Subject: Bench robot for charging cases, 100 a year

Hello,

We sell balances and powder dispensers to target shooters who load their own ammunition. They ask for a bench robot that puts a weighed powder charge into each of 100 primed cases and then stands a bullet on each mouth. It need not prime, seat or crimp. We expect to sell about 100 a year under our own name, and the works cost should stay below 1,500 euros.

The robot should take each charge from the pan of the customer's own balance, keep draughts off that pan and talk to the balance over RS-232. Bullets are poured in loose and must arrive base down. A run of 100 should take no more than an hour, not counting the balance's own time.

The first version is for cases 51 mm long with 12.01 mm heads, and for 7.8 mm bullets. Customers also load 5.7, 6.2, 6.7, 7.2 and 8.6 mm. They should be able to change over with one small hand tool that is kept on the machine. Allow for up to 4.5 kg of cases and bullets wherever the cases stand.

It goes on a home bench under a shelf. Please keep it within 900 mm wide, 550 mm deep and 850 mm high with everything at the end of its travel; power leads may run out behind. One person has to carry it, so 18 kg is the limit.

It runs on 230 V, and exposed metal that could become live must be earthed. One switch, easy to find, has to stop everything that moves. People leave the room during a run, so it should show and sound from a distance when it has finished or is stuck.

Which processes and suppliers you use is up to you.

Regards

---

**Where a hundred cases go**

The hour gives 36 s a case. The bench gives 550 mm of depth, and that settles the first choice. A dial with the cases in one ring at 20.3 mm pitch would be 100 × 20.3 / π = 646 mm across, so it is out. A 10 × 10 block is only 214 mm square.

Either the block moves or the portal over it does. I want the bullet feeder on top of the portal, so that bullets fall to the tools. A moving portal would have to carry the feeder along. So the bed moves in Y, the beam in Z and a carriage in X.

The pockets are 12.4 mm for the 12.01 mm heads. The block is aluminium and weighs about 2.2 kg. In steel it would weigh some 6.5 kg and take the machine past 18 kg.

The bed, block and 4.5 kg of load come to 7.9 kg. A 0.42 N m stepper on a 20-tooth, 2 mm belt could pull 0.42 / 0.00637 = 66 N; I count on 26 N, which gives 3.3 m/s² before friction. The bed needs only 100 mm/s.

It runs on two 8 mm hardened rods with a free span of 336 mm. The weight acts just ahead of the front bushes, so these carry slightly more than all of it, some 42 N a rod. At mid-span that bends a rod by 42 × 336³ / (48 × 210,000 × 201) = 0.8 mm, and the block's front edge sinks a little more. Profile rails would be stiffer, but the price doesn't allow three axes of them. The sag mostly lowers the mouths, so the working height is taught with the block loaded.

The beam and carriage weigh about 1.5 kg, or 15 N. Two Tr8 × 8 screws lift them, tied by a belt so that the right end can't lag. I count on 90 N from the one motor. V-wheels run on the aluminium profiles themselves, and one wheel in each set of three is eccentric to take up play.

**Two tools that must not knock cases over**

The carriage has a powder funnel and a bullet dropper. While one works, the other comes down among the cases. I set them 2.5 pitches apart in X and half a pitch in Y, so the idle tube descends in the middle of four cases, or beside the outer ones. That middle is 14.35 mm from each case's axis. Less 6 mm for the case and 7 mm for the powder tube, 1.3 mm stays free. This offset and the ten columns need 233 mm of X travel; there are 240 mm.

A solenoid could release the bullet, but it needs another lead on the carriage. Instead the bullet waits on four sprung fingers inside its tube. The case's mouth lifts the tube up to 6.5 mm against a cone, which spreads the fingers.

**From the pan to the case**

Could the gantry fetch the charge itself? The beam works at 309 mm and below, and the draught shield's lid is at 388 mm, so the beam would run into the shield. I put the shield on a stand of its own, with a small arm that swings the weighing cup out and pours it into a second cup on the carriage.

The arm's cup hangs by a V groove on a ridge in its ring. Tipped by 25° it is carried; tipped back to level it is set down, with 3 mm of play all round, so that the ring doesn't disturb the weighing. The cup needs only about 0.05 kg × 9.81 × 0.025 m = 0.012 N m. A standard servo is rated at 0.6 N m; I choose it for its metal gears and round horn. A link plate fixes the stand to the base, and two pegs locate the shield with its arm on the stand's top, so the handover place stays put.

**Bullets the right way up**

A vibratory bowl would shake a machine that stands beside a balance. I use a tilted bowl with a slow plate of twelve notches. At 5 rpm it offers 60 notches a minute and I need fewer than three bullets, so it can throw back every doubtful one. A bullet standing on its base crosses a ledge; a nose drops off it, and a twisted channel lays that bullet back on the heap. The plate is driven through a spring clutch, 21 N/mm × 4.5 mm = 95 N, meant to slip near 0.6 N m if a bullet jams.

Bullets fall down a spring tube to a gate above the carriage. An anvil 0.2 mm under the gate's blade takes the blow, so the micro servo doesn't. An inductive sensor sees the waiting bullet and stops the feeder.

**What 100 a year and 1,500 euros allow**

- Steppers, belts, V-wheels and lead screws are the kinds used in desktop printers.
- Most plastic pieces are sintered PA12. They need no tools, and undercuts and keyed seats cost nothing extra.
- The base shell and the bowl are moulded, with 1° of draft on most faces. Printed, the base would fill a box of about 9 litres every time. Two moulds are a heavy outlay at this volume and pay only over several years.
- Metal brackets and plates are laser-cut, with 2.5 mm steel for most; the profiles are sawn and tapped.
- Cups, powder tubes and the carriage's funnel are translucent resin, so a charge stuck there can be seen.
- The dropper's body and barrel are turned, because the cone sets when the fingers open.

Plastic creeps under a tight screw. So the uprights' screws pass through steel sleeves 18 mm long in bosses 18.2 mm high: they squeeze the plastic by 0.2 mm and then clamp steel.

**Leads, assembly and service**

Mains enters through a fused inlet with a two-pole rocker and feeds a 24 V supply on the earthed steel bottom cover. Both uprights are bonded to the same stud. So is the Y motor's plate, which is steel near mains wires. A tongue on it carries a screw down through the deck, because the bed's bushes pass 2 mm above the deck and would catch a lead there. One loom follows the beam, thin leads go up behind the right upright, and a ribbon joins the stand.

The rocker is at the left rear, where a hand has to search for it. So a red mushroom button stands at the front right of the stand's top. It drops out a relay on the motion board, which cuts the 24 V to every drive. The collator runs on that 24 V too, through the controller; on an adapter of its own it would keep turning.

The base is filled from below and above, then come the bed, uprights, beam, release unit and top bar. The cover closes the base once the beam's leads are plugged in. Collator and stand are built aside. For service, six screws free the cover, and the controller comes down from under the stand's top.

**Against the brief**

- *Width, depth, height:* met. 788 mm of 900 over the mains plug, or about 855 mm with its cord's bend, 477 mm of 550 over the bed's full travel, 760 mm of 850 to the top of the light.
- *Mass:* 14.8 kg by estimate; to be weighed.
- *100 cases in an hour:* at the far corner Z takes 207 mm / 15 = 13.8 s, the bed 4.5 s, X 1.9 s, the carriage cup 1.6 s and the arm's swing and pour 2.1 s. That is 24 s of 36 s. Lifting the tools over bullets that already stand, some 23 mm higher four times, adds about 6 s. That, ramps and settling are to be tested.
- *4.5 kg load:* met for drive force: 26 N bring the full bed to 100 mm/s in 0.03 s, before friction. The sag, about 1 mm at the block's front edge, is to be tested.
- *Cases with 12.01 mm heads, 51 mm long:* met. The 12.4 mm pockets leave 0.39 mm, and the tools need 69.5 mm of the beam's 138 mm downward.
- *Loose bullets, base down:* to be tested with a full bowl. Once on its mouth, a 7.8 mm bullet tips at the bed's 3.3 m/s² if its centre of mass is above 3.9 × 9.81 / 3.3 = 11.6 mm, so long bullets need gentler ramps.
- *Charge from the customer's balance:* missed. The cup sets down only 18 mm above the stand's top, and no balance fits under that. For now, charges weighed elsewhere are dropped through the lid. The controller is laid out for an RS-232 port.
- *Draughts:* partly met. The shield's left side is open for the arm.
- *Six diameters, one tool:* missed. Tubes of all six sizes stand in a rack with their 2 mm key, but the feeder plate suits 7.8 mm only and changing it takes a spanner. Other case heads need their own block.
- *Earthing:* provided for the cover, the uprights and the Y motor's plate; to be tested.
- *One switch:* provided. The red mushroom button, 40 mm across, cuts the 24 V that the gantry, arm, gates and collator all run on. Whether the beam then stays up without a brake is to be tested.
- *Signal:* provided, with a red and green light and a buzzer; how far it carries is to be tested. Sensors notice a missing bullet or a carriage that isn't back at the gate; how to notice a stalled bed or arm has to be worked out.
- *Cost:* not costed; parts and moulds must be priced before release. Printer-class drives and untooled PA12 serve it; the moulds work against it.

Some weak spots stay open. The fingers may break under about 2 N from the side, by estimate, so a knock on a racked tube can snap one; the rack needs a cover over their tips. Z has no brake and relies on detent and thread friction. The beam turns the screws with up to 15 × 0.008 / 2π = 0.019 N m; if the motor's detent and the friction don't hold that, Z needs a brake. The upper screw bearings are glued into printed seats, so they are awkward to replace; the spare part should be a cap with its bearing.

**What comes next**

The model below has none of this yet; all four hold up its release.

1. A charge that sticks unseen can double the next and burst a rifle. A feeler must gauge the powder in each case before its bullet, which takes some of the 6 s left.
2. The stand's top must open for the balance's pan, with a shelf below at a height to be worked out; the controller moves aside and gets its RS-232 port.
3. A screen on the arm must close the shield during weighing.
4. The other five diameters need feeder plates, under a hand-turned nut that the 2 mm key locks at a set height.

design.py (build123d, millimetres) builds the pieces and their assembly, and ends with product, the parts list, where each made piece names the folder of its shop programs. Its other words: bodies: what moves as one, the first standing still; joins: how the copies of a body hold; joints: a tree, each at 0 in the pose drawn; stops: copies that meet at the end of a range; couples: gears, screws, belts and cables; followers: pushed along until they touch; cables: drawn only; order: each copy with the way it comes from, and how far; show: about six seconds of the product at work; beside: lies by the product; bends: pressed aside as the other moves; limbs: a latch, tab or flap that bends as part of its piece; yearly: how many are made in a year; spec: the ratings, loads, sizes and flows of such a product; drives: what moves each axis; tools: tool points with their payload; unit: two parts of one bought reducer or screw. Part 1 of 6:

FILE: design.py
"""Case-charging robot: a moving-bed gantry with a bullet collator, and a stand with the cup arm and the controls."""

import math
from functools import cache

from build123d import *


# ---- Fasteners: clearance and pilot holes
CLEAR = {2: 2.4, 2.2: 2.6, 2.9: 3.3, 3: 3.4, 3.5: 4, 4: 4.5, 4.2: 4.7, 5: 5.5}
PILOT = {2.2: 1.75, 2.9: 2.3, 3.5: 2.8, 4.2: 3.4}  # for screws that form their own thread
PITCH = {2: 0.4, 3: 0.5, 4: 0.7, 5: 0.8, 8: 1.25}
SINK = 2.24  # ISO 10642 head, in diameters
INSERT_D, INSERT_L = 4, 4  # M3 heat-set insert
EDGE_BREAK = 0.4  # chamfer on the cut edges of plates that a hand meets
DRAFT = 1  # degrees, on moulded faces
LEAN = math.tan(math.radians(DRAFT))

# ---- Bought drive parts
NEMA_SIDE, NEMA_LENGTH, NEMA_HOLES, NEMA_PILOT, NEMA_SHAFT, NEMA_SHAFT_D = 42.3, 40, 31, 22, 20, 5  # NEMA 17
PULLEY_TEETH, BELT_PITCH, BELT_W, BELT_T = 20, 2, 6, 0.8  # GT2
PULLEY_D, PULLEY_FLANGE, PULLEY_HUB, PULLEY_L, PULLEY_MID = 12.22, 16, 5.5, 14.5, 10
IDLER_FLANGE, IDLER_W, IDLER_CORE = 18, 8.6, 9.4
WHEEL_D, WHEEL_W, WHEEL_FLAT, WHEEL_SPACER = 24, 10.2, 5.8, 6
WHEEL_TRACK = 20.3  # a V-wheel's axle from the middle of the profile
LEAD, LEAD_D, LEAD_LENGTH, LEAD_NUT_HOLES = 8, 8, 388, 16  # Tr8 x 8
SERVO_L, SERVO_W, SERVO_NOSE, SERVO_UP, SERVO_DOWN, SERVO_SPLINE = 40.4, 20, 10.1, 10, 26.7, 15.4  # standard servo
SERVO_EAR, SERVO_EARS, SERVO_EAR_PITCH = 2.5, (-34.85, 14.65), 10
SERVO_HOLES = [(x, side * SERVO_EAR_PITCH / 2) for x in SERVO_EARS for side in (-1, 1)]
HORN_D, HORN_BACK, HORN_FACE, HORN_HOLE = 19, 14.5, 17, 5  # round horn for a 25-tooth spline
HORN_SCREWS = [(HORN_HOLE, HORN_HOLE), (HORN_HOLE, -HORN_HOLE)]
MICRO_L, MICRO_W, MICRO_NOSE, MICRO_UP, MICRO_DOWN, MICRO_SPLINE = 22.8, 12.2, 6.1, 6.8, 15.9, 13.8  # 13 g servo
MICRO_EARS, MICRO_ARM = (-19.2, 8.6), (13, 4, 1.5)  # and its horn's arm
MICRO_SHELF, HORN_BLOCK = 7.5, 7.5  # plastic that the screws of a micro servo and of a horn go into
GATE_BACK, GATE_GAP, BULLET_GATE_T, CHARGE_GATE_T = 15.5, 0.6, 4, 2  # a blade from its servo's ears, and under its mouth
SWITCH_T, SWITCH_HOLES, SWITCH_PRESSED = 6.4, 9.5, 8.6  # lever microswitch 20 x 10
STEEL_T, BEND_R = 2.5, 2.5
PROFILE, PORT_D, PORT_TAP = 20, 4.2, 18  # 20 x 20 profile, slot 6, bore for M5
SLOT_W, SLOT_LIP = 6.2, 1.8

# ---- Base
BASE_W, BASE_D, BASE_R, BASE_LOW, BASE_TOP, BASE_CHAMFER = 340, 374, 25, 8, 58, 3
BASE_WALL, BASE_DECK, RIB_T, RIB_H = 2.5, 3, 1.8, 8
CORNER_R, ROOT_R, WEB_T = BASE_DECK / 2, 1, 2.6  # inside corners of walls, roots of bosses, and the webs that tie them to the sides
RIBS_X, RIBS_Y = (-105, -45, 45, 105), (-144, -100, -40, 36, 93)
SADDLE_Y, SADDLE_FOOT, SADDLE_CROWN, SADDLE_TOP = 168, 68, 59, 78
COVER_T = 1
COVER_SCREWS = [(side * x, y) for side in (-1, 1) for x, y in ((147, -167), (149, 8), (147, 167))]
FEET = [(x, y) for x in (-128, 128) for y in (-155, 155)]
SUPPLY_AT, SUPPLY_L, SUPPLY_W, SUPPLY_H = (82, -30), 215, 115, 30
SUPPLY_HOLES = [(x, y) for x in (-75, 75) for y in (-25, 25)]
FAN_AT, FAN_SIDE, FAN_T, FAN_HOLES = (-110, -95), 40, 10, [(-16, -16), (16, 16)]
EARTH_AT = (-105, 160)
PLATE_STUD, PLATE_STUD_HOLE = (14, 113), 12  # earths the Y motor's plate from below the deck
INLET_X, INLET_Y, INLET_Z, INLET_CUT, INLET_PANEL = -169.3, 134, 31, (47.5, 27.5), 2.2  # IEC C14 with fuse and switch
MOTION_AT, MOTION_SIZE, BOARD_T = (-111.5, -95, 48.5), (110, 90), 1.6  # hangs face down
MOTION_HOLES = [(x, y) for x in (-51, 51) for y in (-41, 41)]
MOTION_PLUGS = {"z motor": (-37, -39), "x motor": (-22, -39), "x switch": (-9, -39), "cup": (1, -39), "fan": (12, -39), "supply": (34, -39), "ribbon": (48, -12),
                "y switch": (41, 39), "y motor": (28, 39), "z switch": (15, 39), "bullet gate": (4, 39), "bullet sensor": (-8, 39), "carriage sensor": (-21, 39)}
CARD_Y, USB_Y = -86, -116
CARD_PEGS = [(-32.1, -18.5, 1.6), (-32.1, 2.5, 1.1)]  # SD socket
LOOM_HOLE, LEADS_HOLE, Y_LEAD_HOLE, Y_LEAD_D = (-152, 107), (152, 107), (-21, -154), 11
RIBBON_Y, RIBBON_Z, RIBBON_WAYS, RIBBON_PITCH = -20, 44, 20, 1.27
RIBBON_X, RIBBON_CUT, RIBBON_PANEL, RIBBON_PLUG = 169.2, (33.4, 9.4), 2.4, (30.4, 6.2)  # IDC 2 x 10

# ---- Y axis and bed
ROD_X, ROD_Z, ROD_D, ROD_LENGTH, ROD_CHAMFER = 45, 71, 8, 364, 0.5
STRAP_Y, STRAP_SIZE, STRAP_HOLES = 177, (23, 11.5), [(-7.5, 0), (7.5, 0)]  # straps clamp the rods in open seats
STRAPS = [(x, y) for x in (-ROD_X, ROD_X) for y in (-STRAP_Y, STRAP_Y)]
BUSH_Y, BUSH_SPAN, BUSH_W, BUSH_L, BUSH_SEAT = -78, 76, 34, 30, 11
BUSH_HOLES = [(x, y) for x in (-12, 12) for y in (-9, 9)]
Y_MOTOR_Y, Y_MOTOR_Z, Y_IDLER_Y, Y_BELT_Z, Y_TOWER_D = 146, 52, -154, 70, 22
Y_RANGE = (-SADDLE_Y - BUSH_Y + (BUSH_SPAN + BUSH_L) / 2, SADDLE_Y - BUSH_Y - (BUSH_SPAN + BUSH_L) / 2)
Y_CLAMP_X, Y_CLAMP_Y, Y_CLAMP_SCREWS = (-24, -1), (-12, 4), [(-19, -8), (-19, 0)]
Y_TENSIONER_X, Y_TENSIONER_Y, Y_TENSIONER_LOW = (-20, -1), (8, 20), -17.5  # from the carrier's underside; it takes up 4
Y_DRAW_SCREW, Y_LOCK_SCREW = (-11.5, -12), (14, -5.5)  # x and z; y and z
Y_SWITCH_AT = (-17, BUSH_Y + Y_RANGE[0] + Y_CLAMP_Y[0] - SWITCH_PRESSED)
CARRIER_Z = ROD_Z + BUSH_SEAT
BED_W, BED_D, BED_T, BED_R, BED_Y, BED_TOP = 235, 247, 3, 4, -111.5, 105
BED_SCREWS = [(x, y) for x in (-85, 85) for y in (-85, 85)]
BED_SPACER_D, BED_SPACER_L, BED_HOLE = 12, BED_TOP - BED_T - CARRIER_Z - STEEL_T, 4.8
BLOCK_SIDE, BLOCK_H, BLOCK_R, BLOCK_CHAMFER, BLOCK_Y = 214, 23, 12, 0.8, -124.5
POCKETS, POCKET_PITCH, POCKET_D, POCKET_MOUTH = 10, 20.3, 12.4, 14  # for case heads of 12.01; other heads take a block of their own
POCKET_DEPTH = 17
GRIP_L, GRIP_DEPTH, GRIP_H, GRIP_R = 124, 7, 11, 7
BLOCK_MARKS, BLOCK_MARK_D = [(x, y) for x in (-99.5, 99.5) for y in (-99.5, 99.5)], 3
NOTCH_D, PIN_D, PIN_H, PIN_TAP = 7, 6.8, 12, 7
PINS = [(x, y) for x in (-60, 60) for y in (-106, 106)]

# ---- Portal and Z axis
POST_X, POST_Y, POST_TOP, FLANGE_W, FLANGE_T = 149, 36, 489, 40, 4
POST_PORTS, POST_RIBS, FOOT_PLATE = (0, -9.5), (-16, 12), (14, 23.5)
POST_BOSS, POST_SLEEVE_L = 18.2, 18  # as they are tightened, the screws squeeze the boss down to the sleeves' length
POST_SLEEVE_D, POST_KEY = 8, (8.3, 5.9, 5)  # a peg's place, diameter and height
FLANGE_SCREW, Z_MOUNT_Z = 14, 113
BAR_LENGTH, BAR_WALL = 318, 2
CAP_W, CAP_TOP, CAP_R = 48, 512, 9
CAP_BEARING_Z, CAP_HOOD, CAP_WALL, BAR_ACCESS = 492, 28, 3.2, 12.5
CAP_FIXINGS, CAP_JACK, CAP_TAKE_UP = [(-21, 4.5), (-21, 12)], (9, 10), 1  # x and z; y and z; the right cap slides either way to tension the Z belt
LEAD_OUT = {"left": 0, "right": 6}  # a lead screw's place outward of its upright's middle
LEAD_Y, LEAD_Z, Z_MOTOR_Z, Z_DECK, COUPLER_Z = 68, 123, 102, 5, 110
SHIM_T, BEARING_SPACER, LEAD_COLLAR = 0.5, 4, (16, 8)
Z_PULLEY_Z = CAP_BEARING_Z + 5 + SHIM_T
BEAM_Y, BEAM_Z, BEAM_ENDS = 7, 307, (-184, 156)
Z_RANGE = (-138, 2)
Z_WHEELS, Z_EAR = [(WHEEL_TRACK, 36), (WHEEL_TRACK, -36), (-WHEEL_TRACK, 0)], 7.5  # inward and up from the upright
Z_PLATE_H = Z_WHEELS[0][1] + Z_EAR
PLATE_Y = WHEEL_W / 2 + WHEEL_SPACER  # a wheel plate's near face from the middle of the profile
NUT_TAB_W, NUT_TAB_Z, NUT_TAB_END = 20, 47, 45
Z_WEB = {"left": (21.5, 22), "right": (30.5, 16)}  # the web's place inward, and half its height
Z_TONGUE = {"left": (78, 90), "right": (46, 58)}  # screws into the beam
Z_TONGUE_EDGE = 7
LOOM_CLIP_SCREW, LOOM_AT, LOOM_D = (-15, 16), (-24, 32), 7

# ---- X axis and tools; places on the carriage count from the beam's middle line behind the dropper
X_MOTOR_X, X_IDLER_X, X_WINDOW_D, X_WINDOW_DEPTH = -101, 167, 17.5, 15.5
X_COVER, X_COVER_H, X_COVER_W = (136, 179), 27, 24.4
X_COVER_SCREW, X_TAKE_UP, X_JACKS, X_JACK_SEAT = (146, 7.4), 1.5, [(-8.2, 8.2), (8.2, -8.2)], 175  # jack screws bear on two corners of the beam's end, and tension the belt
CARRIAGE_X, CARRIAGE_EDGES = -141, (-16, 41)
X_RANGE = (-4, X_COVER[0] - CARRIAGE_X - CARRIAGE_EDGES[1])
X_WHEELS = [(-20, WHEEL_TRACK), (20, WHEEL_TRACK), (0, -WHEEL_TRACK)]
X_CLAMP_SCREWS, X_CLAMP_ENDS, X_CLAMP_POST, X_CLAMP_Y, X_CLAMP_Z = [(37, 14)], (48, 67), (55, 60), (-7, 4.5), (11, 25)
IDLER_HEAD_Y, IDLER_NUT_Y, COVER_BOSS = 9.7, -5.9, 1
LEAD_CLIP_X, CLIP_BORE, CLIP_T, CLIP_REACH = -22, 4, 1.2, 10  # nylon P-clip
HOUSING_SCREWS = [(3, 22), (22, -22), (37, 20.5)]  # the last one goes on into the belt clamp
AXLE_ROOM = 12
HOUSING_FRONT, HOUSING_WALL, HOUSING_RIGHT, HOUSING_LOW, HOUSING_TOP = -23, 2.5, 115, -32, 70
DUCT_LOW, DUCT_END, DUCT_BACK, DUCT_WINDOWS = 52, 137, -8, (72, 91, 110)
TOOL_Y, CUP_X = -63, 123.5
FUNNEL_X, FUNNEL_Y = 2.5 * POCKET_PITCH, TOOL_Y - POCKET_PITCH / 2  # the idle tube comes down between four cases
CUP_PIVOT, CUP_SERVO_Y, CUP_RING_TOP = (96, 39), -27, 41
CUP_D, CUP_BODY, CUP_FOOT, CUP_HIGH, CUP_LOW, CUP_WALL = 45, 40.6, 34, 23, -30, 1.4
CUP_RING_D, CUP_RING_H, CUP_RING_EAR, CUP_BOLT_GRIP = 48.6, 11, 26.5, 30
DROPPER_SEAT, DROPPER_SPIGOT, DROPPER_NOSE, DROPPER_SPIGOT_L, DROPPER_SCREW = -12, 19.5, 17.5, 28.5, -6
DROPPER_D, DROPPER_TOP, BARREL_COLLAR, BARREL_COLLAR_TOP = 22.5, 22, 25.5, 36  # heights count from the seat
DROPPER_GRUB_Z, DROPPER_GRUBS, BARREL_D, BARREL_TOP = 18, (-120, -30, 60, 150), 17, 81
DROPPER_GUIDE, DROPPER_ROOM, DROPPER_FLOOR, BARREL_LAND = 16, 19, 2, 17.6  # bores for the tube and its fingers, and the grubs' land
BARREL_BORE, BARREL_MOUTH, BARREL_TIP, BARREL_LIP, BARREL_CONE = 9.2, 14, 9.5, 4.85, 32
RETAINER_Z, RETAINER_ANGLE, RETAINER_FACE, RETAINER_HOLE = -10, 15, 14.7, 3.2  # the screw that the bullet tube hangs on
FUNNEL_SEAT, FUNNEL_D, FUNNEL_H, FUNNEL_SPIGOT, FUNNEL_SPIGOT_L, FUNNEL_TURN = -25, 77, 42, 15.6, 9, -20
FUNNEL_SOCKET, FUNNEL_GROOVE = 7, (13.4, 2)  # its O-ring is squeezed by a fifth
CALIBRES = {223: 5.7, 243: 6.2, 264: 6.7, 284: 7.2, 308: 7.8, 338: 8.6}
BULLET_TUBE_L, BULLET_TUBE_TOP, BULLET_TUBE_RING, FITTED = 81, 9, 17, 308
POWDER_TUBE_L, POWDER_TUBE_SHANK, POWDER_TUBE_SHANK_L = 58, 11, 36
TUBE_NOSE, TUBE_NECK, TUBE_COLLAR = 13.4, 12.8, 15.6  # diameters; the head has the collar's
TUBE_NOSE_L, TUBE_COLLAR_Z, TUBE_HEAD_Z, TUBE_RACK_HOLE = 28, (38, 46), (63.5, 78), 14.9
NOSE_CONE, POWDER_CONE = 35, 30  # half angles at which a case's mouth can't wedge
TUBE_STROKE, FINGER_L, FINGER_T, FINGER_LEDGE, FINGER_LIP, FINGER_BACK = 6.5, 32, 1.2, 7, 5.2, 6

# ---- Rack
RACK_X, RACK_Y, RACK_T, RACK_NECK = (-131, -13), (-53, 46), 2, (-119, 18)
RACK_HOLES, RACK_ROWS, RACK_KEY = [-120.5 + 19.3 * k for k in range(len(CALIBRES))], (-18, -38), (-90, -48)  # the tubes lift out clear of the bowl
RACK_SCREWS = (-100, -24)

# ---- Release unit, from the right upright's middle
RELEASE_Z, RELEASE_H, RELEASE_SCREW_Z, RELEASE_TUBE = 381, 22, 7, (-55, -92)
RELEASE_D, RELEASE_TOP, RELEASE_MOUTH, RELEASE_SENSOR_Z, RELEASE_GATE = 17, 51, 7, 17, 23
RELEASE_WALL, RELEASE_BORE, RELEASE_BLADE = 6, 9.5, 16
ANVIL_D, ANVIL_T, ANVIL_GAP = 23, 4, 0.2  # under the bullet gate's blade: it takes the bullet's fall
SENSOR_D, CUBE_AT, CUBE_SIDE = 12, (36, -14), 20
SENSOR_WINDOW = (6.6, SENSOR_D + 0.6)  # narrower than the sensor, which stops on the ledge at each side
FEED_D, FEED_BORE, FEED_SOCKET = 11.5, 11.8, 12
Z_SWITCH_AT = (-25, BEAM_Z + Z_PLATE_H + Z_RANGE[1] + SWITCH_PRESSED - RELEASE_Z)

# ---- Collator; places count from the middle of the floor's underside, y downhill
BOWL_AT, BOWL_TILT, BOWL_D, BOWL_WALL, BOWL_FLOOR, BOWL_RIM = (57, -3, 590), 28, 200, 3, 4, 69
BOWL_H = 104
DISC_D, DISC_T, DISC_Z, DISC_BOSS, DISC_DISH = 169.4, 22.5, 4.5, 12.7, (25, 6.9)
DISC_NOTCHES, DISC_NOTCH_W, DISC_NOTCH_R, DISC_SILL, DISC_GROOVE = 12, 10, 77, 10.5, 7.4  # for bullets of 7.8; a groove falls from each sill
DISC_LEAD_IN, DISC_LEAD_SKEW = [(-2, 11), (2, 17, 8), (6, 19.8, 12), (13, 21.8, 30), (27, 22.7)], 12  # distance ahead of a notch, and height
HUB_FLANGE, HUB_FLANGE_T, HUB_D, HUB_LOW, HUB_SPIGOT = 44, 3.5, 16, -8, 12
HUB_TOP, HUB_SCREW_Z, HUB_BORE_TOP, HUB_SHOULDER = 46, -4, 9, DISC_Z + DISC_BOSS - 0.5
CLUTCH_SPRING = {"wire": 2, "outer": 15, "active_coils": 3.5, "free_length": 19, "fitted_length": 14.5}  # 95 N: the plate slips at 0.6 N m
CLUTCH_WASHER = (8.4, 16, 1.6)  # M8
GEARBOX_TOP, GEARBOX_SHAFT, GEARBOX_HOLES = -9, 6, [(x, y) for x in (-24, 24) for y in (-17, 41)]
POST_SCREWS, POST_W, POST_CHEEK, POST_FLANGE_T = [(x, y) for x in (-49, 49) for y in (5, 55)], 84, 6, 5
POST_BAR_SCREWS = (-26, 26)
OUTLET_AT, OUTLET_SCREWS, OUTLET_LENGTH = (17, -86), [(9, -66), (29, -66)], 70
OUTLET_ANGLE, OUTLET_R, OUTLET_HOLE = -78, 81.5, (11, 17)
SLIDE_X, SLIDE_Y, SLIDE_SCREW, SLIDE_T, SLIDE_RANGE = (-38, -2), (-63, -73), (-16, -62), 3, (-0.5, 1.5)
SLIDE_BANK, SLIDE_TAIL, SLIDE_EXIT = (86, 95, 10.5), (22, -53), (4, 1.2)  # bank's radii and top, tail's width and end, chamfer of the floor behind
KEEPER_PEG, KEEPER_PEG_D, KEEPER_PEG_L = (-35, -58), 3, 2
TICKS, TICK_FIRST, TICK_STEP, TICK_TOP = 21, -95, 1.25, (10, 13)
RAMP_ANGLE, SWEEPER_ANGLE, WALL_SCREW_Z = -48, -36, 23
RAMP_R, RAMP_TOP, RAMP_SHOULDER, RAMP_SKIN, RAMP_EASE = 85.6, 29.5, 10, 1.2, 0.6
# The channel for the noses twists about the notches' sill: angle, lean, depth and width at each station
CHANNEL_LEDGE, CHANNEL = 2.3, [(-124, 0, 14.7, 8.4), (-115.5, 0, 14.7, 10), (-107, 14, 15.3, 11), (-98, 28, 15.2, 12), (-91, 40, 15, 14.5), (-84, 56, 14.8, 19),
                               (-77, 72, 14.6, 23), (-70, 88, 14.4, 24), (-62, 102, 14.2, 24), (-50, 125, 14, 24), (-42, 135, 11, 24)]
BOX_AT, BOX_SIZE, BOX_WALL, BOX_SCREWS = (91.5, 15), (72, 160, 32), 2, [(68, -30), (68, 30)]
BOX_CORNERS = [(x, y) for x in (-31.5, 31.5) for y in (-75.5, 75.5)]
BOX_KNOB, BOX_LAMP, BOX_ROCKER, BOX_PANEL_Z = -12, 2, 17, -15
SPEED_AT, SPEED_HOLES, SPEED_BOSS = (8, 0), [(0, -22), (0, 22)], 8

# ---- Stand
STAND_AT, STAND_W, STAND_D, STAND_R, STAND_TOP, STAND_T, LEG_LOW = (405, -79), 310, 284, 2, 280, 3, 15
LEG_X, LEG_Y, LEG_LENGTH = (STAND_W - PROFILE) / 2, (STAND_D - PROFILE) / 2, STAND_TOP - STAND_T - LEG_LOW
LEGS = [(x, y) for x in (-LEG_X, LEG_X) for y in (-LEG_Y, LEG_Y)]
RAIL_Z, CROSS_RAIL_Y, SIDE_RAIL_TAP = BASE_TOP - PROFILE / 2, 103, 12
SIDE_RAIL_LENGTH, CROSS_RAIL_LENGTH = STAND_D - 2 * PROFILE, STAND_W - 2 * PROFILE
LINK_T, LINK_Y, LINK_RAIL_SCREWS, LINK_BASE_SCREWS = 3, (-127, -58), (-114, -70), [(142, -100), (158, -100)]
BIN_AT, BIN_TOP, BIN_FOOT, BIN_H, BIN_WALL, BIN_HOLE = (165, -41), (66, 90), (60, 84), 87, 1.5, (-21.5, -25)
TRAY_RIBS, TRAY_H, TRAY_T, TRAY_NEST = [21.5 + 24.5 * k for k in range(6)], 12, 2.5, (-8, -74)
LIGHT_AT, LIGHT_D, LIGHT_POLE, LIGHT_FOOT_R = (106, 116), 50, 13, 16
LIGHT_TIERS = (230, 332, 349, 405, 416, 472, 480)  # where pole, body, ring, green, ring, red and cap end
STOP_AT, STOP_D, STOP_HEAD, STOP_DEPTH = (110, -105), 16, 40, 28  # mushroom button
SCREEN_AT, SCREEN_TILT, SCREEN_SIZE, SCREEN_WINDOW, SCREEN_T = (-52, -170, 241), 32, (140, 82), (100, 58), 14
SCREEN_HOLES, SCREEN_SCREWS = [(x, y) for x in (-57, 57) for y in (-32, 32)], [(-67, -120), (-37, -120)]
CASE_AT, CASE_SIZE, CASE_WALL = (-62, -19), (136, 140, 28), 2
CASE_SCREWS = [(x, y) for x in (-50, 50) for y in (-75, 75)]
CONTROL_AT, CONTROL_SIZE, CONTROL_Z = (8, 12), (112, 110), 5.5  # the leads turn between their plugs and the top plate
CONTROL_HOLES = [(x, y) for x in (-52, 52) for y in (-51, 51)]
CONTROL_PLUGS = {"ribbon": (-42, -34), "swing": (-46, 41), "tip": (-38, 41), "charge gate": (-30, 41), "light": (-19, 48), "collator": (-19, 37), "screen": (22, -48), "stop": (32, -48)}
RIBBON_SLOT, SERIAL_X, SERIAL_Y, STAND_LEAD_HOLE, GROMMET_HOLE = (-58, -22), 28, 45.9, (-70, 120), 18

# ---- Draft shield and cup arm
SHIELD_AT, SHIELD_POST, SHIELD_RING_H, SHIELD_BORE, SHIELD_H, LID_T = (393, -64), 73, 14, 152, 105, 3
SHIELD_POSTS = [(x, y) for x in (-SHIELD_POST, SHIELD_POST) for y in (-SHIELD_POST, SHIELD_POST)]
PANE_T, PANE_R, PANE_MID, PANE_ANGLE, PANE_SUNK = 2, 195, 92, 40.6, 3
PANE_H = SHIELD_H - SHIELD_RING_H + PANE_SUNK - 0.3
PANE_TURNS = (0, 90, 180)  # front, right and rear; the left side is open for the arm
TIP_LEAD_HOLE, TIP_LEAD_D = (-72, -52), 11
SHIELD_SCREWS, SHIELD_PEGS, SHIELD_PEG_D = [(86, 0), (0, 86)], [(-86, 0), (0, -86)], 5
SWING_AT, ARM_REACH, ARM_ANGLE, PAN_ANGLE, CARRY_TIP = (-97, -50), 88, 71, 2, 25
TIP_Z, TIP_SERVO_R, TIP_ANGLE, POUR_TIP, HANDOVER_ANGLE = 38, 14, 45, 135, 164
WEIGH_RING_D, WEIGH_RING_H, WEIGH_LUG, WEIGH_SIDE, WEIGH_UP = 44.4, 9, 23.5, 24, 8  # the ring stands beside the tip axis, so that tipping lifts it
WEIGH_R, WEIGH_WAIST, WEIGH_VEE, WEIGH_PLAY = 18.5, 13.5, 6, 3  # the cup, the root and half width of its V groove, and the play round the ring's ridge
WEIGH_HANG = WEIGH_PLAY * WEIGH_VEE / (WEIGH_R - WEIGH_WAIST)
SERVO_NOTCH = (4.5, 5)  # passes a servo's lead through its window
CHARGE_SPOUT, CHARGE_GATE, CHARGE_SCREWS = 86, 44, [(0, -25), (0, 25)]
PAN_AT = tuple((Location(SWING_AT, PAN_ANGLE) * Pos(ARM_REACH, WEIGH_SIDE)).position)[:2]
STRIP_AT, SOCKET_X = (415, 270), 55

UP, DOWN, LEFT, RIGHT, FRONT, BACK = (0, 0, 1), (0, 0, -1), (-1, 0, 0), (1, 0, 0), (0, -1, 0), (0, 1, 0)
CUT = Mode.SUBTRACT
STANDING = (Align.CENTER, Align.CENTER, Align.MIN)


# ---- Features, added to the part that is being built
def facing(at, way, across=None):
    """The place at `at` whose z points along `way`."""
    return Location(Plane(origin=at, z_dir=way, x_dir=across))


def about(middle, size):
    return middle - size / 2, middle + size / 2


def polar(radius, angle):
    return radius * math.cos(math.radians(angle)), radius * math.sin(math.radians(angle))


def mirrored(corners):
    """A whole outline from its right half."""
    return corners + [(-c[0], *c[1:]) for c in reversed(corners)]


def level(points, z, origin=(0, 0)):
    return [(origin[0] + x, origin[1] + y, z) for x, y in points]


def upright(points, y):
    return [(x, y, z) for x, z in points]


def block(x, y, z, mode=Mode.ADD):
    """A box between two values on each axis."""
    with Locations((sum(x) / 2, sum(y) / 2, sum(z) / 2)):
        Box(abs(x[1] - x[0]), abs(y[1] - y[0]), abs(z[1] - z[0]), mode=mode)


def bosses(points, way, d, length, mode=Mode.ADD):
    with Locations(*[facing(p, way) for p in points]):
        Cylinder(d / 2, length, align=STANDING, mode=mode)


def holes(points, way, d, depth):
    bosses(points, way, d, depth, CUT)


def countersinks(points, way, mouth):
    with Locations(*[facing(p, way) for p in points]):
        Cone(mouth / 2, 0.5, mouth / 2 - 0.5, align=STANDING, mode=CUT)


def outline(corners):
    """A sketch through corners (u, v) or (u, v, radius)."""
    with BuildSketch() as shape:
        Polygon(*[c[:2] for c in corners], align=None)
        for u, v, radius in (c for c in corners if len(c) > 2):
            fillet(shape.vertices().sort_by_distance((u, v, 0))[0], radius)
    return shape.sketch


def rounded(size, radius, at=(0, 0)):
    with BuildSketch() as shape:
        with Locations(at):
            RectangleRounded(*size, radius)
    return shape.sketch


def slab(axis, span, sketch, mode=Mode.ADD):
    """Extrudes a sketch along an axis; it lies in (y, z), (x, z) or (x, y)."""
    low, high = sorted(span)
    plane = {"x": Plane.YZ.offset(low), "y": Plane.XZ.offset(-high), "z": Plane.XY.offset(low)}[axis]
    extrude(plane * sketch, amount=high - low, dir=plane.z_dir, mode=mode)


def tapered(z, height, sketch, mode=Mode.ADD):
    """Extrudes a sketch up or down from z, narrowing by the draft."""
    for face in (Pos(0, 0, z) * sketch).faces():
        extrude(face if height > 0 else -face, amount=abs(height), taper=DRAFT, mode=mode)


def pegs(points, way, d, length, mode=Mode.ADD, lean=LEAN):
    """Moulded bosses or holes, d across at their tips."""
    with Locations(*[facing(p, way) for p in points]):
        Cone(d / 2 + length * lean, d / 2, length, align=STANDING, mode=mode)


def turned(corners, at=(0, 0), mode=Mode.ADD, arc=360):
    """Revolves corners (radius, z) about an upright axis, evenly to both sides of +x if not all round."""
    place = Location((*at, 0), (0, 0, -arc / 2 if arc < 360 else 0))
    revolve(place * (Plane.XZ * outline(corners)), Axis((*at, 0), UP), arc, mode=mode)


def hexagon(flats):
    return outline([polar(flats / math.sqrt(3), 60 * k) for k in range(6)])


# ---- Standard parts
BUTTON_HEAD = {3: (5.7, 1.65), 4: (7.6, 2.2), 5: (9.5, 2.75)}
CAP_HEAD = {2: 3.8, 3: 5.5, 4: 7, 5: 8.5}
WASHER, TAG_T = (3.2, 7, 0.5), 0.8  # M3; a ring terminal's thickness
LARGE_WASHER, SAFETY_WASHER = (5.3, 15, 1.2), (5.3, 9, 0.6)  # M5
KEY = {2: 1.5, 3: 2, 4: 2.5, 5: 3}
NUT = {2: (4, 1.6, 2.8), 3: (5.5, 2.4, 4), 4: (7, 3.2, 5), 5: (8, 4.7, 6.2), 8: (13, 6.8, 9.2)}  # across flats, height, height with a nylon ring


def make_screw(kind, d, length):
    r = d / 2
    tip = [(0, -length), (0.77 * r, -length), (r, 0.12 * d - length)]
    with BuildPart() as screw:
        if kind == "ISO4762":
            head, top = CAP_HEAD[d] / 2, d
            turned(tip + [(r, 0), (head, 0), (head, 0.9 * d), (0.9 * head, d), (0, d)])
        elif kind == "ISO7380":
            head, top = BUTTON_HEAD[d][0] / 2, BUTTON_HEAD[d][1]
            turned(tip + [(r, 0), (head, 0), (head, 0.15 * top), (0.8 * head, 0.65 * top), (0.45 * head, top), (0, top)])
        elif kind == "ISO10642":
            head, top = SINK * r, 0
            turned(tip + [(r, r - head), (head, 0), (0, 0)])
        elif kind == "ISO4026":
            top = 0
            turned(tip + [(r, 0), (0, 0)])
        else:
            head, top = 1.9 * r, 0.83 * d
            turned([(0, -length), (0.2 * r, -length), (r, 0.8 * d - length), (r, 0), (head, 0), (head, 0.48 * d), (0.65 * head, top), (0, top)])
        if kind == "TAPPING":
            block(about(0, d), about(0, 0.2 * d), (0.4 * d, top), CUT)
            block(about(0, 0.2 * d), about(0, d), (0.4 * d, top), CUT)
        else:
            slab("z", (top - 0.4 * d, top), hexagon(r if kind == "ISO4026" else KEY[d]), CUT)
    return screw.part


def make_nut(d, locking):
    flats, high, whole = NUT[d]
    with BuildPart() as nut:
        slab("z", (0, high), hexagon(flats))
        if locking:
            turned([(0, high), (0.47 * flats, high), (0.4 * flats, whole), (0, whole)])
        holes([(0, 0, 0)], UP, d, whole)
    return nut.part


def make_sleeve(bore, d, low, high):
    with BuildPart() as sleeve:
        turned([(bore / 2, low), (d / 2, low), (d / 2, high), (bore / 2, high)])
    return sleeve.part


@cache
def make_standard(name):
    kind, size = name.split()
    d, *length = (float(word) for word in size.lstrip("M").split("x"))
    if kind in ("ISO4032", "ISO10511"):
        return make_nut(d, kind == "ISO10511")
    if kind == "ISO7089":
        return make_sleeve(*WASHER[:2], 0, WASHER[2])
    if kind == "INSERT":
        return make_sleeve(d, INSERT_D, -INSERT_L, 0)
    return make_screw(kind, d, *length)


@cache
def make_slot_nut():
    with BuildPart() as nut:
        slab("x", (-2.9, 2.9), outline([(-5, 0), (-5, -2.1), (-4, -3.1), (4, -3.1), (5, -2.1), (5, 0), (2.9, 0), (2.9, 1.3), (-2.9, 1.3), (-2.9, 0)]))
        holes([(0, 0, 2)], DOWN, 4, 6)
    return nut.part


@cache
def make_rubber_foot():
    with BuildPart() as foot:
        turned([(0, -BASE_LOW), (12.6, -BASE_LOW), (15, 0), (0, 0)])
    return foot.part


@cache
def make_o_ring():
    with BuildPart() as ring:
        Torus(6.25, 0.75)
    return ring.part


def make_ring_terminal(d):
    r = d / 2 + 2
    with BuildPart() as tag:
        slab("z", (0, TAG_T), rounded((12 + r, 2 * r), r - 0.1, (6 - r / 2, 0)))
        bosses([(9, 0, 2)], RIGHT, 4, 9)
        holes([(0, 0, 0)], UP, d + 0.3, 1)
    return tag.part


def make_cable_clip():
    """Drawn shut; the screw is at the origin, and the cable runs along y."""
    loop = (CLIP_REACH, -5, CLIP_BORE / 2 + CLIP_T)
    with BuildPart() as clip:
        slab("z", (0, 2 * CLIP_T), outline([(-5, -5, 4), (CLIP_REACH, -5), (CLIP_REACH, 5), (-5, 5, 4)]))
        bosses([loop], BACK, CLIP_BORE + 2 * CLIP_T, 10)
        holes([loop], BACK, CLIP_BORE, 10)
        holes([(0, 0, 0)], UP, 4.4, 2 * CLIP_T)
    return clip.part


@cache
def make_lead_collar():
    d, length = LEAD_COLLAR
    with BuildPart() as collar:
        add(make_sleeve(LEAD_D + 0.02, d, -length, 0))
        holes([(0, 0, -length / 2)], BACK, 4, d)
    return collar.part


def make_hex_key():
    with BuildPart() as key:
        with BuildLine(Plane.XZ) as path:
            FilletPolyline((0, -98), (0, KEY[3] / 2), (17, KEY[3] / 2), radius=2)
        with BuildSketch(Plane.XY.offset(-98)):
            RegularPolygon(KEY[3] / 2, 6, major_radius=False, rotation=30)
        sweep(path=path.line)
    return key.part


# ---- Bought drive parts
NEMA_SCREWS = [(x, y) for x in about(0, NEMA_HOLES) for y in about(0, NEMA_HOLES)]


def nema_face(corner):
    half = NEMA_SIDE / 2
    return outline([(sx * a, sy * b) for sx, sy in ((1, 1), (-1, 1), (-1, -1), (1, -1)) for a, b in ((half, half - corner), (half - corner, half))[:: sx * sy]])


@cache
def make_stepper_case():
    with BuildPart() as case:
        slab("z", (-8, 0), nema_face(4.5))
        slab("z", (-NEMA_LENGTH, 9 - NEMA_LENGTH), nema_face(4.5))
        bosses([(0, 0, -NEMA_LENGTH)], UP, NEMA_PILOT, NEMA_LENGTH + 2)
        holes([(0, 0, 2)], DOWN, NEMA_SHAFT_D + 0.1, NEMA_LENGTH - 2)
        holes(level(NEMA_SCREWS, 0), DOWN, 3, 4.5)
        block((-8, 8), (-NEMA_SIDE / 2 - 5, 0), (1 - NEMA_LENGTH, 8 - NEMA_LENGTH))  # keyed socket
    return case.part


@cache
def make_stepper_stack():
    with BuildPart() as stack:
        slab("z", (9 - NEMA_LENGTH, -8), nema_face(6))
        holes([(0, 0, 0)], DOWN, NEMA_PILOT, NEMA_LENGTH)
    return stack.part


@cache
def make_stepper_shaft():
    r = NEMA_SHAFT_D / 2
    with BuildPart() as shaft:
        turned([(0, 4.1 - NEMA_LENGTH), (r, 4.1 - NEMA_LENGTH), (r, NEMA_SHAFT - 0.3), (r - 0.3, NEMA_SHAFT), (0, NEMA_SHAFT)])
        block((r - 0.5, r), (-r, r), (2.5, NEMA_SHAFT), CUT)
    return shaft.part


@cache
def make_pulley(bore):
    r, flange, teeth = PULLEY_D / 2, PULLEY_FLANGE / 2, about(PULLEY_MID, BELT_W + 1)
    with BuildPart() as pulley:
        turned([(bore / 2, 0), (flange, 0), (flange, teeth[0]), (r, teeth[0]), (r, teeth[1]), (flange, teeth[1]), (flange, PULLEY_L), (bore / 2, PULLEY_L)])
        holes(level([polar(r - 0.15, 360 * k / PULLEY_TEETH) for k in range(PULLEY_TEETH)], teeth[0]), UP, 1.2, BELT_W + 1)
        holes([(0, 0, PULLEY_HUB / 2)], RIGHT, 3, flange)
    return pulley.part


@cache
def make_idler():
    r, half = PULLEY_D / 2, IDLER_W / 2
    with BuildPart() as idler:
        turned([(4.03, -half), (IDLER_FLANGE / 2, -half), (IDLER_FLANGE / 2, 0.8 - half), (r, 0.8 - half), (r, half - 0.8), (IDLER_FLANGE / 2, half - 0.8), (IDLER_FLANGE / 2, half), (4.03, half)])
        turned([(3.53, -2), (4.1, -2), (4.1, 2), (3.53, 2)])
    return idler.part


@cache
def make_idler_race():
    with BuildPart() as race:
        turned([(2.5, -IDLER_CORE / 2), (4, -IDLER_CORE / 2), (4, -2.03), (3.5, -2.03), (3.5, 2.03), (4, 2.03), (4, IDLER_CORE / 2), (2.5, IDLER_CORE / 2)])
    return race.part


def make_belt(centres):
    with BuildPart() as belt:
        with BuildSketch():
            with Locations((centres / 2, 0)):
                SlotCenterToCenter(centres, PULLEY_D + 2 * BELT_T)
                SlotCenterToCenter(centres, PULLEY_D, mode=CUT)
        extrude(amount=BELT_W / 2, both=True)
    return belt.part


@cache
def make_wheel():
    r, half, flat = WHEEL_D / 2, WHEEL_W / 2, WHEEL_FLAT / 2
    with BuildPart() as wheel:
        turned([(8.03, -half), (r - half + flat, -half), (r, -flat), (r, flat), (r - half + flat, half), (8.03, half), (8.03, 0.97), (7.03, 0.97), (7.03, -0.97), (8.03, -0.97)])
    return wheel.part


@cache
def make_wheel_bearings():
    half = WHEEL_W / 2
    with BuildPart() as pair:
        turned([(2.5, -half), (4.25, -half), (4.25, 0.3 - half), (8, 0.3 - half), (8, -1), (7, -1), (7, 1), (8, 1), (8, half - 0.3), (4.25, half - 0.3), (4.25, half), (2.5, half)])
    return pair.part


@cache
def make_wheel_spacer():
    return make_sleeve(5.2, 8.5, 0, WHEEL_SPACER)


@cache
def make_eccentric():
    with BuildPart() as spacer:
        slab("z", (0, WHEEL_SPACER - 1), Pos(0.8, 0) * hexagon(10))
        bosses([(0, 0, 0)], UP, 8, WHEEL_SPACER)
        bosses([(0.8, 0, 0)], DOWN, 7.1, STEEL_T - 0.3)
        holes([(0, 0, WHEEL_SPACER)], DOWN, 5.05, WHEEL_SPACER + STEEL_T)
    return spacer.part


@cache
def make_bush_block():
    with BuildPart() as bush:
        slab("y", about(0, BUSH_L), outline([(-BUSH_W / 2, 0), (BUSH_W / 2, 0), (BUSH_W / 2, 18), (8, 18), (6, 22), (-6, 22), (-8, 18), (-BUSH_W / 2, 18)]))
        holes([(0, -BUSH_L / 2, BUSH_SEAT)], BACK, ROD_D + 0.03, BUSH_L)
        holes(level(BUSH_HOLES, 0), UP, 4, 8)
        holes(level(BUSH_HOLES, 0), UP, 3.4, 18)
    return bush.part


@cache
def make_lead_screw():
    with BuildPart() as screw:
        turned([(0, 0), (3, 0), (LEAD_D / 2, 1), (LEAD_D / 2, LEAD_LENGTH - 1), (3, LEAD_LENGTH), (0, LEAD_LENGTH)])
    return screw.part


LEAD_NUT_TAPS = level([polar(LEAD_NUT_HOLES / 2, 90 * k) for k in range(4)], 0)


@cache
def make_lead_nut():
    with BuildPart() as nut:
        turned([(LEAD_D / 2, -10), (5.1, -10), (5.1, 0), (11, 0), (11, 3.5), (5.1, 3.5), (5.1, 5), (LEAD_D / 2, 5)])
        holes(LEAD_NUT_TAPS, UP, 3, 3.5)
    return nut.part


def make_coupler():
    with BuildPart() as coupler:
        turned([(NEMA_SHAFT_D / 2, 0), (9.5, 0), (9.5, 25), (LEAD_D / 2, 25), (LEAD_D / 2, LEAD_Z - COUPLER_Z), (NEMA_SHAFT_D / 2, LEAD_Z - COUPLER_Z)])
        holes([(0, 0, 6), (0, 0, 19)], RIGHT, 4, 10)
    return coupler.part


SERVO_BAND, SERVO_MID, MICRO_MID = (-20, 5), SERVO_NOSE - SERVO_L / 2, MICRO_NOSE - MICRO_L / 2


@cache
def make_servo_case():
    with BuildPart() as case:
        slab("z", (-SERVO_DOWN, SERVO_UP), rounded((SERVO_L, SERVO_W), 1, (SERVO_MID, 0)))
        bosses([(0, 0, SERVO_UP)], UP, 13, 1.5)
        bosses([(-8, 0, SERVO_UP)], UP, 10, 1.5)
        holes([(0, 0, SERVO_UP + 1.5)], DOWN, 6, 7.9)
        add(make_servo_band(), mode=CUT)
    return case.part


@cache
def make_servo_band():
    with BuildPart() as band:
        slab("z", SERVO_BAND, rounded((SERVO_L, SERVO_W), 1, (SERVO_MID, 0)))
        slab("z", (0, SERVO_EAR), rounded((54.5, SERVO_W), 1.5, (SERVO_MID, 0)))
        slab("z", SERVO_BAND, rounded((SERVO_L - 3, SERVO_W - 3), 1, (SERVO_MID, 0)), CUT)
        holes(level(SERVO_HOLES, 0), UP, 4.4, SERVO_EAR)
    return band.part


@cache
def make_servo_output():
    with BuildPart() as output:
        bosses([(0, 0, SERVO_SPLINE)], DOWN, 5.9, 11.7)
        holes([(0, 0, SERVO_SPLINE)], DOWN, 3, 6)
    return output.part


@cache
def make_horn():
    with BuildPart() as horn:
        turned([(2.95, 12), (4.5, 12), (4.5, HORN_BACK), (HORN_D / 2, HORN_BACK), (HORN_D / 2, HORN_FACE), (1.6, HORN_FACE), (1.6, SERVO_SPLINE), (2.95, SERVO_SPLINE)])
        holes(level([(x, y) for x in (-HORN_HOLE, HORN_HOLE) for y in (-HORN_HOLE, HORN_HOLE)], HORN_FACE), DOWN, CLEAR[2.2], HORN_FACE - HORN_BACK)
    return horn.part


@cache
def make_micro_case():
    with BuildPart() as case:
        slab("z", (-MICRO_DOWN, MICRO_UP), rounded((MICRO_L, MICRO_W), 1, (MICRO_MID, 0)))
        slab("z", (0, SERVO_EAR), rounded((32.3, MICRO_W), 1.5, (MICRO_MID, 0)))
        bosses([(0, 0, MICRO_UP)], UP, 11.6, 4)
        bosses([(-6.6, 0, MICRO_UP)], UP, 5.6, 4)
        holes([(x, 0, 0) for x in MICRO_EARS], UP, 2.3, SERVO_EAR)
        holes([(0, 0, MICRO_UP + 4)], DOWN, 4.9, 6)
    return case.part


@cache
def make_micro_output():
    with BuildPart() as output:
        bosses([(0, 0, MICRO_SPLINE)], DOWN, 4.8, 8.9)
        holes([(0, 0, MICRO_SPLINE)], DOWN, 2, 6)
    return output.part


@cache
def make_micro_horn():
    with BuildPart() as horn:
        bosses([(0, 0, GATE_BACK)], DOWN, 7, 4.3)
        slab("z", (GATE_BACK - MICRO_ARM[2], GATE_BACK), rounded(MICRO_ARM[:2], 1.9, (MICRO_ARM[0] / 2, 0)))
        holes([(0, 0, MICRO_SPLINE)], DOWN, 4.8, 3)
        holes([(0, 0, GATE_BACK)], DOWN, CLEAR[2], 3)
    return horn.part


def make_gearbox():
    with BuildPart() as gearbox:
        slab("z", (GEARBOX_TOP - 23, GEARBOX_TOP), rounded((60, 70), 3, (0, 12)))
        bosses([(0, -6, GEARBOX_TOP - 23)], DOWN, 31, 14)
        holes(level(GEARBOX_HOLES, GEARBOX_TOP), DOWN, 4, 9)
        holes(level(GEARBOX_HOLES, GEARBOX_TOP - 23), UP, 6, 2)
        bosses(level(GEARBOX_HOLES, GEARBOX_TOP - 21), DOWN, 4.8, 1.8)  # screws of its cover
        holes([(0, 0, GEARBOX_TOP)], DOWN, GEARBOX_SHAFT + 0.06, 15)
    return gearbox.part


def make_gearmotor_can():
    with BuildPart() as can:
        turned([(0, GEARBOX_TOP - 82), (17, GEARBOX_TOP - 82, 6), (17, GEARBOX_TOP - 37), (0, GEARBOX_TOP - 37)], (0, -6))
    return can.part


def make_gearmotor_shaft():
    r = GEARBOX_SHAFT / 2
    with BuildPart() as shaft:
        bosses([(0, 0, GEARBOX_TOP - 14.9)], UP, GEARBOX_SHAFT - 0.02, 30)
        block((r - 0.5, r), (-r, r), (GEARBOX_TOP + 1, HUB_BORE_TOP), CUT)
    return shaft.part


# ---- Bought electrics
@cache
def make_switch():
    with BuildPart() as switch:
        block((-9.9, 9.9), (-2.9, 7.3), (0, SWITCH_T))
        for x in (-8, 0.8, 8):
            block(about(x, 0.5), (-9.3, -2.9), about(SWITCH_T / 2, 3.2))
        holes([(x, 0, 0) for x in about(0, SWITCH_HOLES)], UP, 2.35, SWITCH_T)
    return switch.part


@cache
def make_switch_lever():
    with BuildPart() as lever:
        slab("z", about(SWITCH_T / 2, 3.6), outline([(-9, 7.3), (-8.2, 7.3), (-8.2, 7.55), (7, 10.9), (7, 11.2), (-9, 7.7)]))
    return lever.part

def make_supply():
    edge = SUPPLY_L / 2 - 17
    with BuildPart() as supply:
        block((-SUPPLY_L / 2, edge), about(0, SUPPLY_W), (0, SUPPLY_H))
        block(about(0, SUPPLY_L), about(0, SUPPLY_W), (0, 1.5))
        block((edge, edge + 15), (-55, 32), (0, 17))
        for k in range(10):
            block((edge, edge + 15), about(-54.25 + 9.5 * k, 1.5), (17, 25))
        with Locations((35, 0, SUPPLY_H)):
            with GridLocations(16, 16, 6, 6):
                Box(11, 4, 2, mode=CUT)
        holes([(-69, 0, SUPPLY_H)], DOWN, 60, 1)
        holes(level(SUPPLY_HOLES, 0), UP, 4, 4.5)
    return supply.part


def make_fan():
    with BuildPart() as fan:
        slab("z", (0, FAN_T), rounded((FAN_SIDE, FAN_SIDE), 3))
        holes([(0, 0, 0)], UP, 37.4, FAN_T)
        block((-19, 19), (-1.5, 1.5), (0, 2))
        bosses([(0, 0, 0)], UP, 21, FAN_T - 0.5)
        with Locations(*[Rot(0, 0, 360 * k / 7) * Location((14, 0, 6), (35, 0, 0)) for k in range(7)]):
            Box(8, 8, 0.8)
        holes(level([(x, y) for x in (-16, 16) for y in (-16, 16)], 0), UP, 3.5, FAN_T)
    return fan.part


INLET_SOCKET = [(-12.3, -21.8), (12.3, -21.8), (12.3, -10.2), (7.3, -5.2), (-7.3, -5.2), (-12.3, -10.2)]


def make_inlet():
    long, wide = INLET_CUT
    with BuildPart() as inlet:
        slab("z", (0, 3), rounded((31, 51.5), 2))
        slab("z", (-24, 0), rounded((wide - 0.4, long - 0.4), 2.3))
        for side in (-1, 1):
            slab("x", (-4, 4), outline([(side * (long / 2 - 0.5), -INLET_PANEL - 0.1), (side * (long / 2 + 0.6), -INLET_PANEL - 0.1), (side * (long / 2 - 0.5), -9)]))
        for x, y in ((-7, -15.5), (7, -15.5), (0, -11.5), (-4, 14), (4, 14)):
            block(about(x, 0.8), about(y, 4.8), (-32, -24))
        slab("z", (-13.5, 3), outline(INLET_SOCKET), CUT)
        block(about(0, 19.2), about(14, 13), (-1, 3), CUT)
        block(about(0, 23), about(0.3, 7), (2.5, 3), CUT)  # fuse drawer
    return inlet.part


def make_inlet_rocker():
    with BuildPart() as rocker:
        slab("y", about(14, 12.6), outline([(-9, -1), (9, -1), (9, 6.5), (0, 3.8), (-9, 3.8)]))
    return rocker.part


def make_mains_plug():
    with BuildPart() as plug:
        slab("z", (-13.5, 3), outline(INLET_SOCKET))
        for z, size in ((3.2, (28, 21)), (28, (26, 19)), (42, (13, 13)), (56, (10, 10))):
            with BuildSketch(Plane.XY.offset(z)):
                with Locations((0, -13.5)):
                    RectangleRounded(*size, 4)
        loft(ruled=True)
        block((-7, 7), about(-13.5, 12), (2, 4))
    return plug.part


def make_ribbon_socket():
    long, wide = RIBBON_CUT
    with BuildPart() as socket:
        slab("z", (0, 2), rounded((long + 4.6, wide + 3), 1))
        slab("z", (-12, 0), rounded((long - 0.4, wide - 0.4), 1))
        for side in (-1, 1):
            slab("y", (-2, 2), outline([(side * (long / 2 - 0.5), -RIBBON_PANEL - 0.1), (side * (long / 2 + 0.6), -RIBBON_PANEL - 0.1), (side * (long / 2 - 0.5), -9)]))
        block(*[about(0, size) for size in RIBBON_PLUG], (-6.5, 2), CUT)
    return socket.part


def make_ribbon_plug():
    with BuildPart() as plug:
        block(*[about(0, size) for size in RIBBON_PLUG], (-6.5, 8))
    return plug.part


def make_socket_strip():
    with BuildPart() as strip:
        slab("z", (0, 32), rounded((240, 50), 8))
        chamfer(strip.edges().group_by(Axis.Z)[-1], 3)
        holes([(SOCKET_X + x, 0, 32) for x in (-9.5, 9.5)], DOWN, 4, 18)
    return strip.part


def make_bullet_sensor():
    with BuildPart() as sensor:
        bosses([(0, 0, 0)], UP, SENSOR_D, 21)
        slab("z", (12, 15), hexagon(16))
    return sensor.part


def make_bullet_sensor_cap():
    with BuildPart() as cap:
        turned([(0, 21), (5.5, 21), (5.5, 34), (2.5, 36), (2, 42), (0, 42)])
    return cap.part


def make_cube_sensor():
    with BuildPart() as cube:
        slab("z", (-CUBE_SIDE, 0), rounded((CUBE_SIDE, CUBE_SIDE), 1))
        holes([(2, y, 0) for y in (-5, 5)], DOWN, 3, 6)
        holes([(0, -CUBE_SIDE / 2, -CUBE_SIDE / 2)], BACK, 6, 0.5)
    return cube.part


def make_speed_board():
    with BuildPart() as unit:
        block((-16, 16), (-25, 25), (0, BOARD_T))
        block((-14, -6), (-16, 16), (BOARD_T, 12))
        block((4, 14), (-14, 2), (BOARD_T, 14))
        bosses([(8, 10, BOARD_T)], UP, 8, 11)
        holes(level(SPEED_HOLES, 0), UP, CLEAR[2.9], BOARD_T)
    return unit.part


def make_potentiometer():
    with BuildPart() as pot:
        turned([(0, -8.5), (8.25, -8.5), (8.25, 0), (3.5, 0), (3.5, 6), (3, 6), (3, 16), (0, 16)])
        block((1.5, 3), (-3, 3), (8, 16), CUT)
        block((-6.5, 6.5), (-12, 0), (-2.5, -1))
    return pot.part


def make_potentiometer_nut():
    with BuildPart() as nut:
        slab("z", (0, 2), hexagon(10))
        holes([(0, 0, 0)], UP, 7, 2)
    return nut.part


def make_speed_knob():
    with BuildPart() as knob:
        turned([(6.2, 0), (7.5, 0), (7.5, 4), (6, 5), (5.2, 17), (0, 17), (0, 13), (2.98, 13), (2.98, 5.5), (3.8, 5.5), (3.8, 3.5), (6.2, 2)])
        block((1.5, 3.2), (-2.7, 2.7), (6, 13))
    return knob.part


def make_lamp():
    with BuildPart() as led:
        turned([(0, 0), (1.9, 0), (1.9, 1), (1.5, 1), (1.5, 5.2, 1.4), (0, 5.2)])
        block((-1.5, 1.5), (-0.25, 0.25), (-4, 0))
    return led.part


def make_rocker_switch():
    with BuildPart() as switch:
        slab("z", (0, 2), rounded((15, 10.5), 0.8))
        block(about(0, 13.3), about(0, 8.3), (-11, 0))
        slab("y", (-3.5, 3.5), outline([(-5.5, 2), (5.5, 2), (5.5, 5), (0, 3), (-5.5, 3)]))
        for side in (-1, 1):
            slab("y", (-2, 2), outline([(side * 6.6, -BOX_WALL - 0.1), (side * 7.3, -BOX_WALL - 0.1), (side * 6.6, -8)]))
            block(about(side * 2.5, 0.6), (-1.8, 1.8), (-17, -11))
    return switch.part


def make_stop_button():
    r, head = STOP_D / 2, STOP_HEAD / 2
    with BuildPart() as button:
        turned([(0, -STOP_DEPTH), (r - 0.8, -STOP_DEPTH), (r - 0.8, -12), (r, -12), (r, 0), (r + 3, 0), (r + 3, 3), (r - 1, 3), (r - 1, 9), (head, 11), (head, 16, 3), (0, 19)])
    return button.part


def make_stop_button_nut():
    with BuildPart() as nut:
        slab("z", (0, 3), hexagon(19))
        holes([(0, 0, 0)], UP, STOP_D, 3)
    return nut.part


def make_display():
    with BuildPart() as display:
        block(about(0, 105), about(0, 67), (-6, -2.2))
        block(about(0, 120), about(0, 72), (-6 - BOARD_T, -6))
        block((-8, 8), (8, 16), (-11, -6))
        holes(level(SCREEN_HOLES, -6), DOWN, CLEAR[2.2], BOARD_T)
    return display.part


LIGHT_SCREWS = [polar(LIGHT_FOOT_R, 90 + 120 * k) for k in range(3)]


@cache
def make_grommet():
    r = GROMMET_HOLE / 2
    with BuildPart() as grommet:
        turned([(r - 1.5, 1.5), (r + 2, 1.5, 0.7), (r + 2, 0), (r, 0), (r, -STAND_T), (r + 2, -STAND_T), (r + 2, -STAND_T - 1.5, 0.7), (r - 1.5, -STAND_T - 1.5)])
    return grommet.part


def make_light_pole():
    with BuildPart() as pole:
        turned([(4.5, 1.8), (11.3, 1.8), (11.3, 0), (21, 0), (21, 3), (10, 3), (9, 14), (LIGHT_POLE / 2, 14), (LIGHT_POLE / 2, LIGHT_TIERS[0]), (4.5, LIGHT_TIERS[0])])
        holes(level(LIGHT_SCREWS, 0), UP, CLEAR[3], 3)
    return pole.part


def make_light_body():
    r, (low, high) = LIGHT_D / 2, LIGHT_TIERS[:2]
    with BuildPart() as body:
        turned([(0, low), (r, low, 1.5), (r, high), (0, high)])
        for k in range(6):  # the buzzer's slots
            z = about(high - 6 - 4 * k, 1.6)
            turned([(r - 2, z[0]), (r, z[0]), (r, z[1]), (r - 2, z[1])], mode=CUT)
        with Locations((0, 0, high - 16)):
            with PolarLocations(r - 1.3, 8):
                Box(2.2, 4, 24)
    return body.part


@cache
def make_light_tier(height):
    with BuildPart() as tier:
        bosses([(0, 0, 0)], UP, LIGHT_D, height)
    return tier.part


@cache
def make_levelling_foot():
    with BuildPart() as foot:
        turned([(0, 0), (10, 0), (10, 4, 1.5), (7, 5), (6, 11), (2.5, 11), (2.5, 28), (0, 28)])
    return foot.part


def make_feed_tube(drop):
    """From its seat in the release unit to its seat in the outlet, `drop` away."""
    low, high = (0, 0, FEED_SOCKET + 2), (drop.X, drop.Y, drop.Z - FEED_SOCKET - 2)
    with BuildPart() as tube:
        with BuildLine() as path:
            Line((0, 0, 0), low)
            Spline(low, high, tangents=(UP, UP))
            Line(high, drop)
        with BuildSketch():
            Circle(FEED_D / 2)
            Circle(FEED_D / 2 - 1, mode=CUT)
        sweep(path=path.line)
    return tube.part


# ---- Base and bed
@cache
def base_skin(wall=0, deck=0):
    """The base's outside; with wall and deck, its inside."""
    x, y, top, rise = BASE_W / 2, BASE_D / 2, BASE_TOP - deck, SADDLE_TOP - BASE_TOP
    plan, valley = rounded((BASE_W - 2 * wall, BASE_D - 2 * wall), BASE_R - wall), SADDLE_Y + deck
    with BuildPart(mode=Mode.PRIVATE) as column:
        tapered(BASE_LOW, SADDLE_TOP - BASE_LOW, plan)
    with BuildPart(mode=Mode.PRIVATE) as saddles:
        foot, crown = SADDLE_FOOT - deck, SADDLE_CROWN - deck
        slab("y", (-y, y), outline(mirrored([(foot + 9 * 4 / rise, top - 4), (crown, top + rise, 5 - deck)])))
        slab("x", (-x, x), outline(mirrored([(valley, top, CORNER_R + deck), (valley + (rise + 1) * LEAN, top + rise + 1)])), CUT)
        add(column.part, mode=Mode.INTERSECT)
        if wall:
            fillet(saddles.edges().filter_by(Axis.X).group_by(Axis.Z)[-1], CORNER_R)
    with BuildPart() as skin:
        tapered(BASE_LOW, top - BASE_LOW, plan)
        if not wall:
            chamfer(skin.edges().group_by(Axis.Z)[-1], BASE_CHAMFER)
            block((-x, x), (POST_Y - 16, POST_Y + 12), (top - 4, top))  # pads under the uprights
            add(column.part, mode=Mode.INTERSECT)
        else:
            fillet(skin.edges().group_by(Axis.Z)[-1], CORNER_R)
        add(saddles.part)
    return skin.part


BOARD_UNDER = MOTION_AT[2] - BOARD_T
BASE_WINDOWS = {  # side, size, corner radius, and place in y and z
    "inlet": (-1, INLET_CUT, 2, (INLET_Y, INLET_Z)),
    "card": (-1, (30, 3.6), 1, (CARD_Y, BOARD_UNDER - 1.5)),
    "usb": (-1, (12.5, 7), 2.5, (USB_Y, BOARD_UNDER - 1.7)),
    "ribbon": (1, RIBBON_CUT, 1, (RIBBON_Y, RIBBON_Z)),
}
FOOT_Y = POST_Y + sum(POST_PORTS) / 2
Y_TOWER_TOP = Y_BELT_Z - IDLER_CORE / 2 - LARGE_WASHER[2]
STRAP_Z = ROD_Z + ROD_D / 2
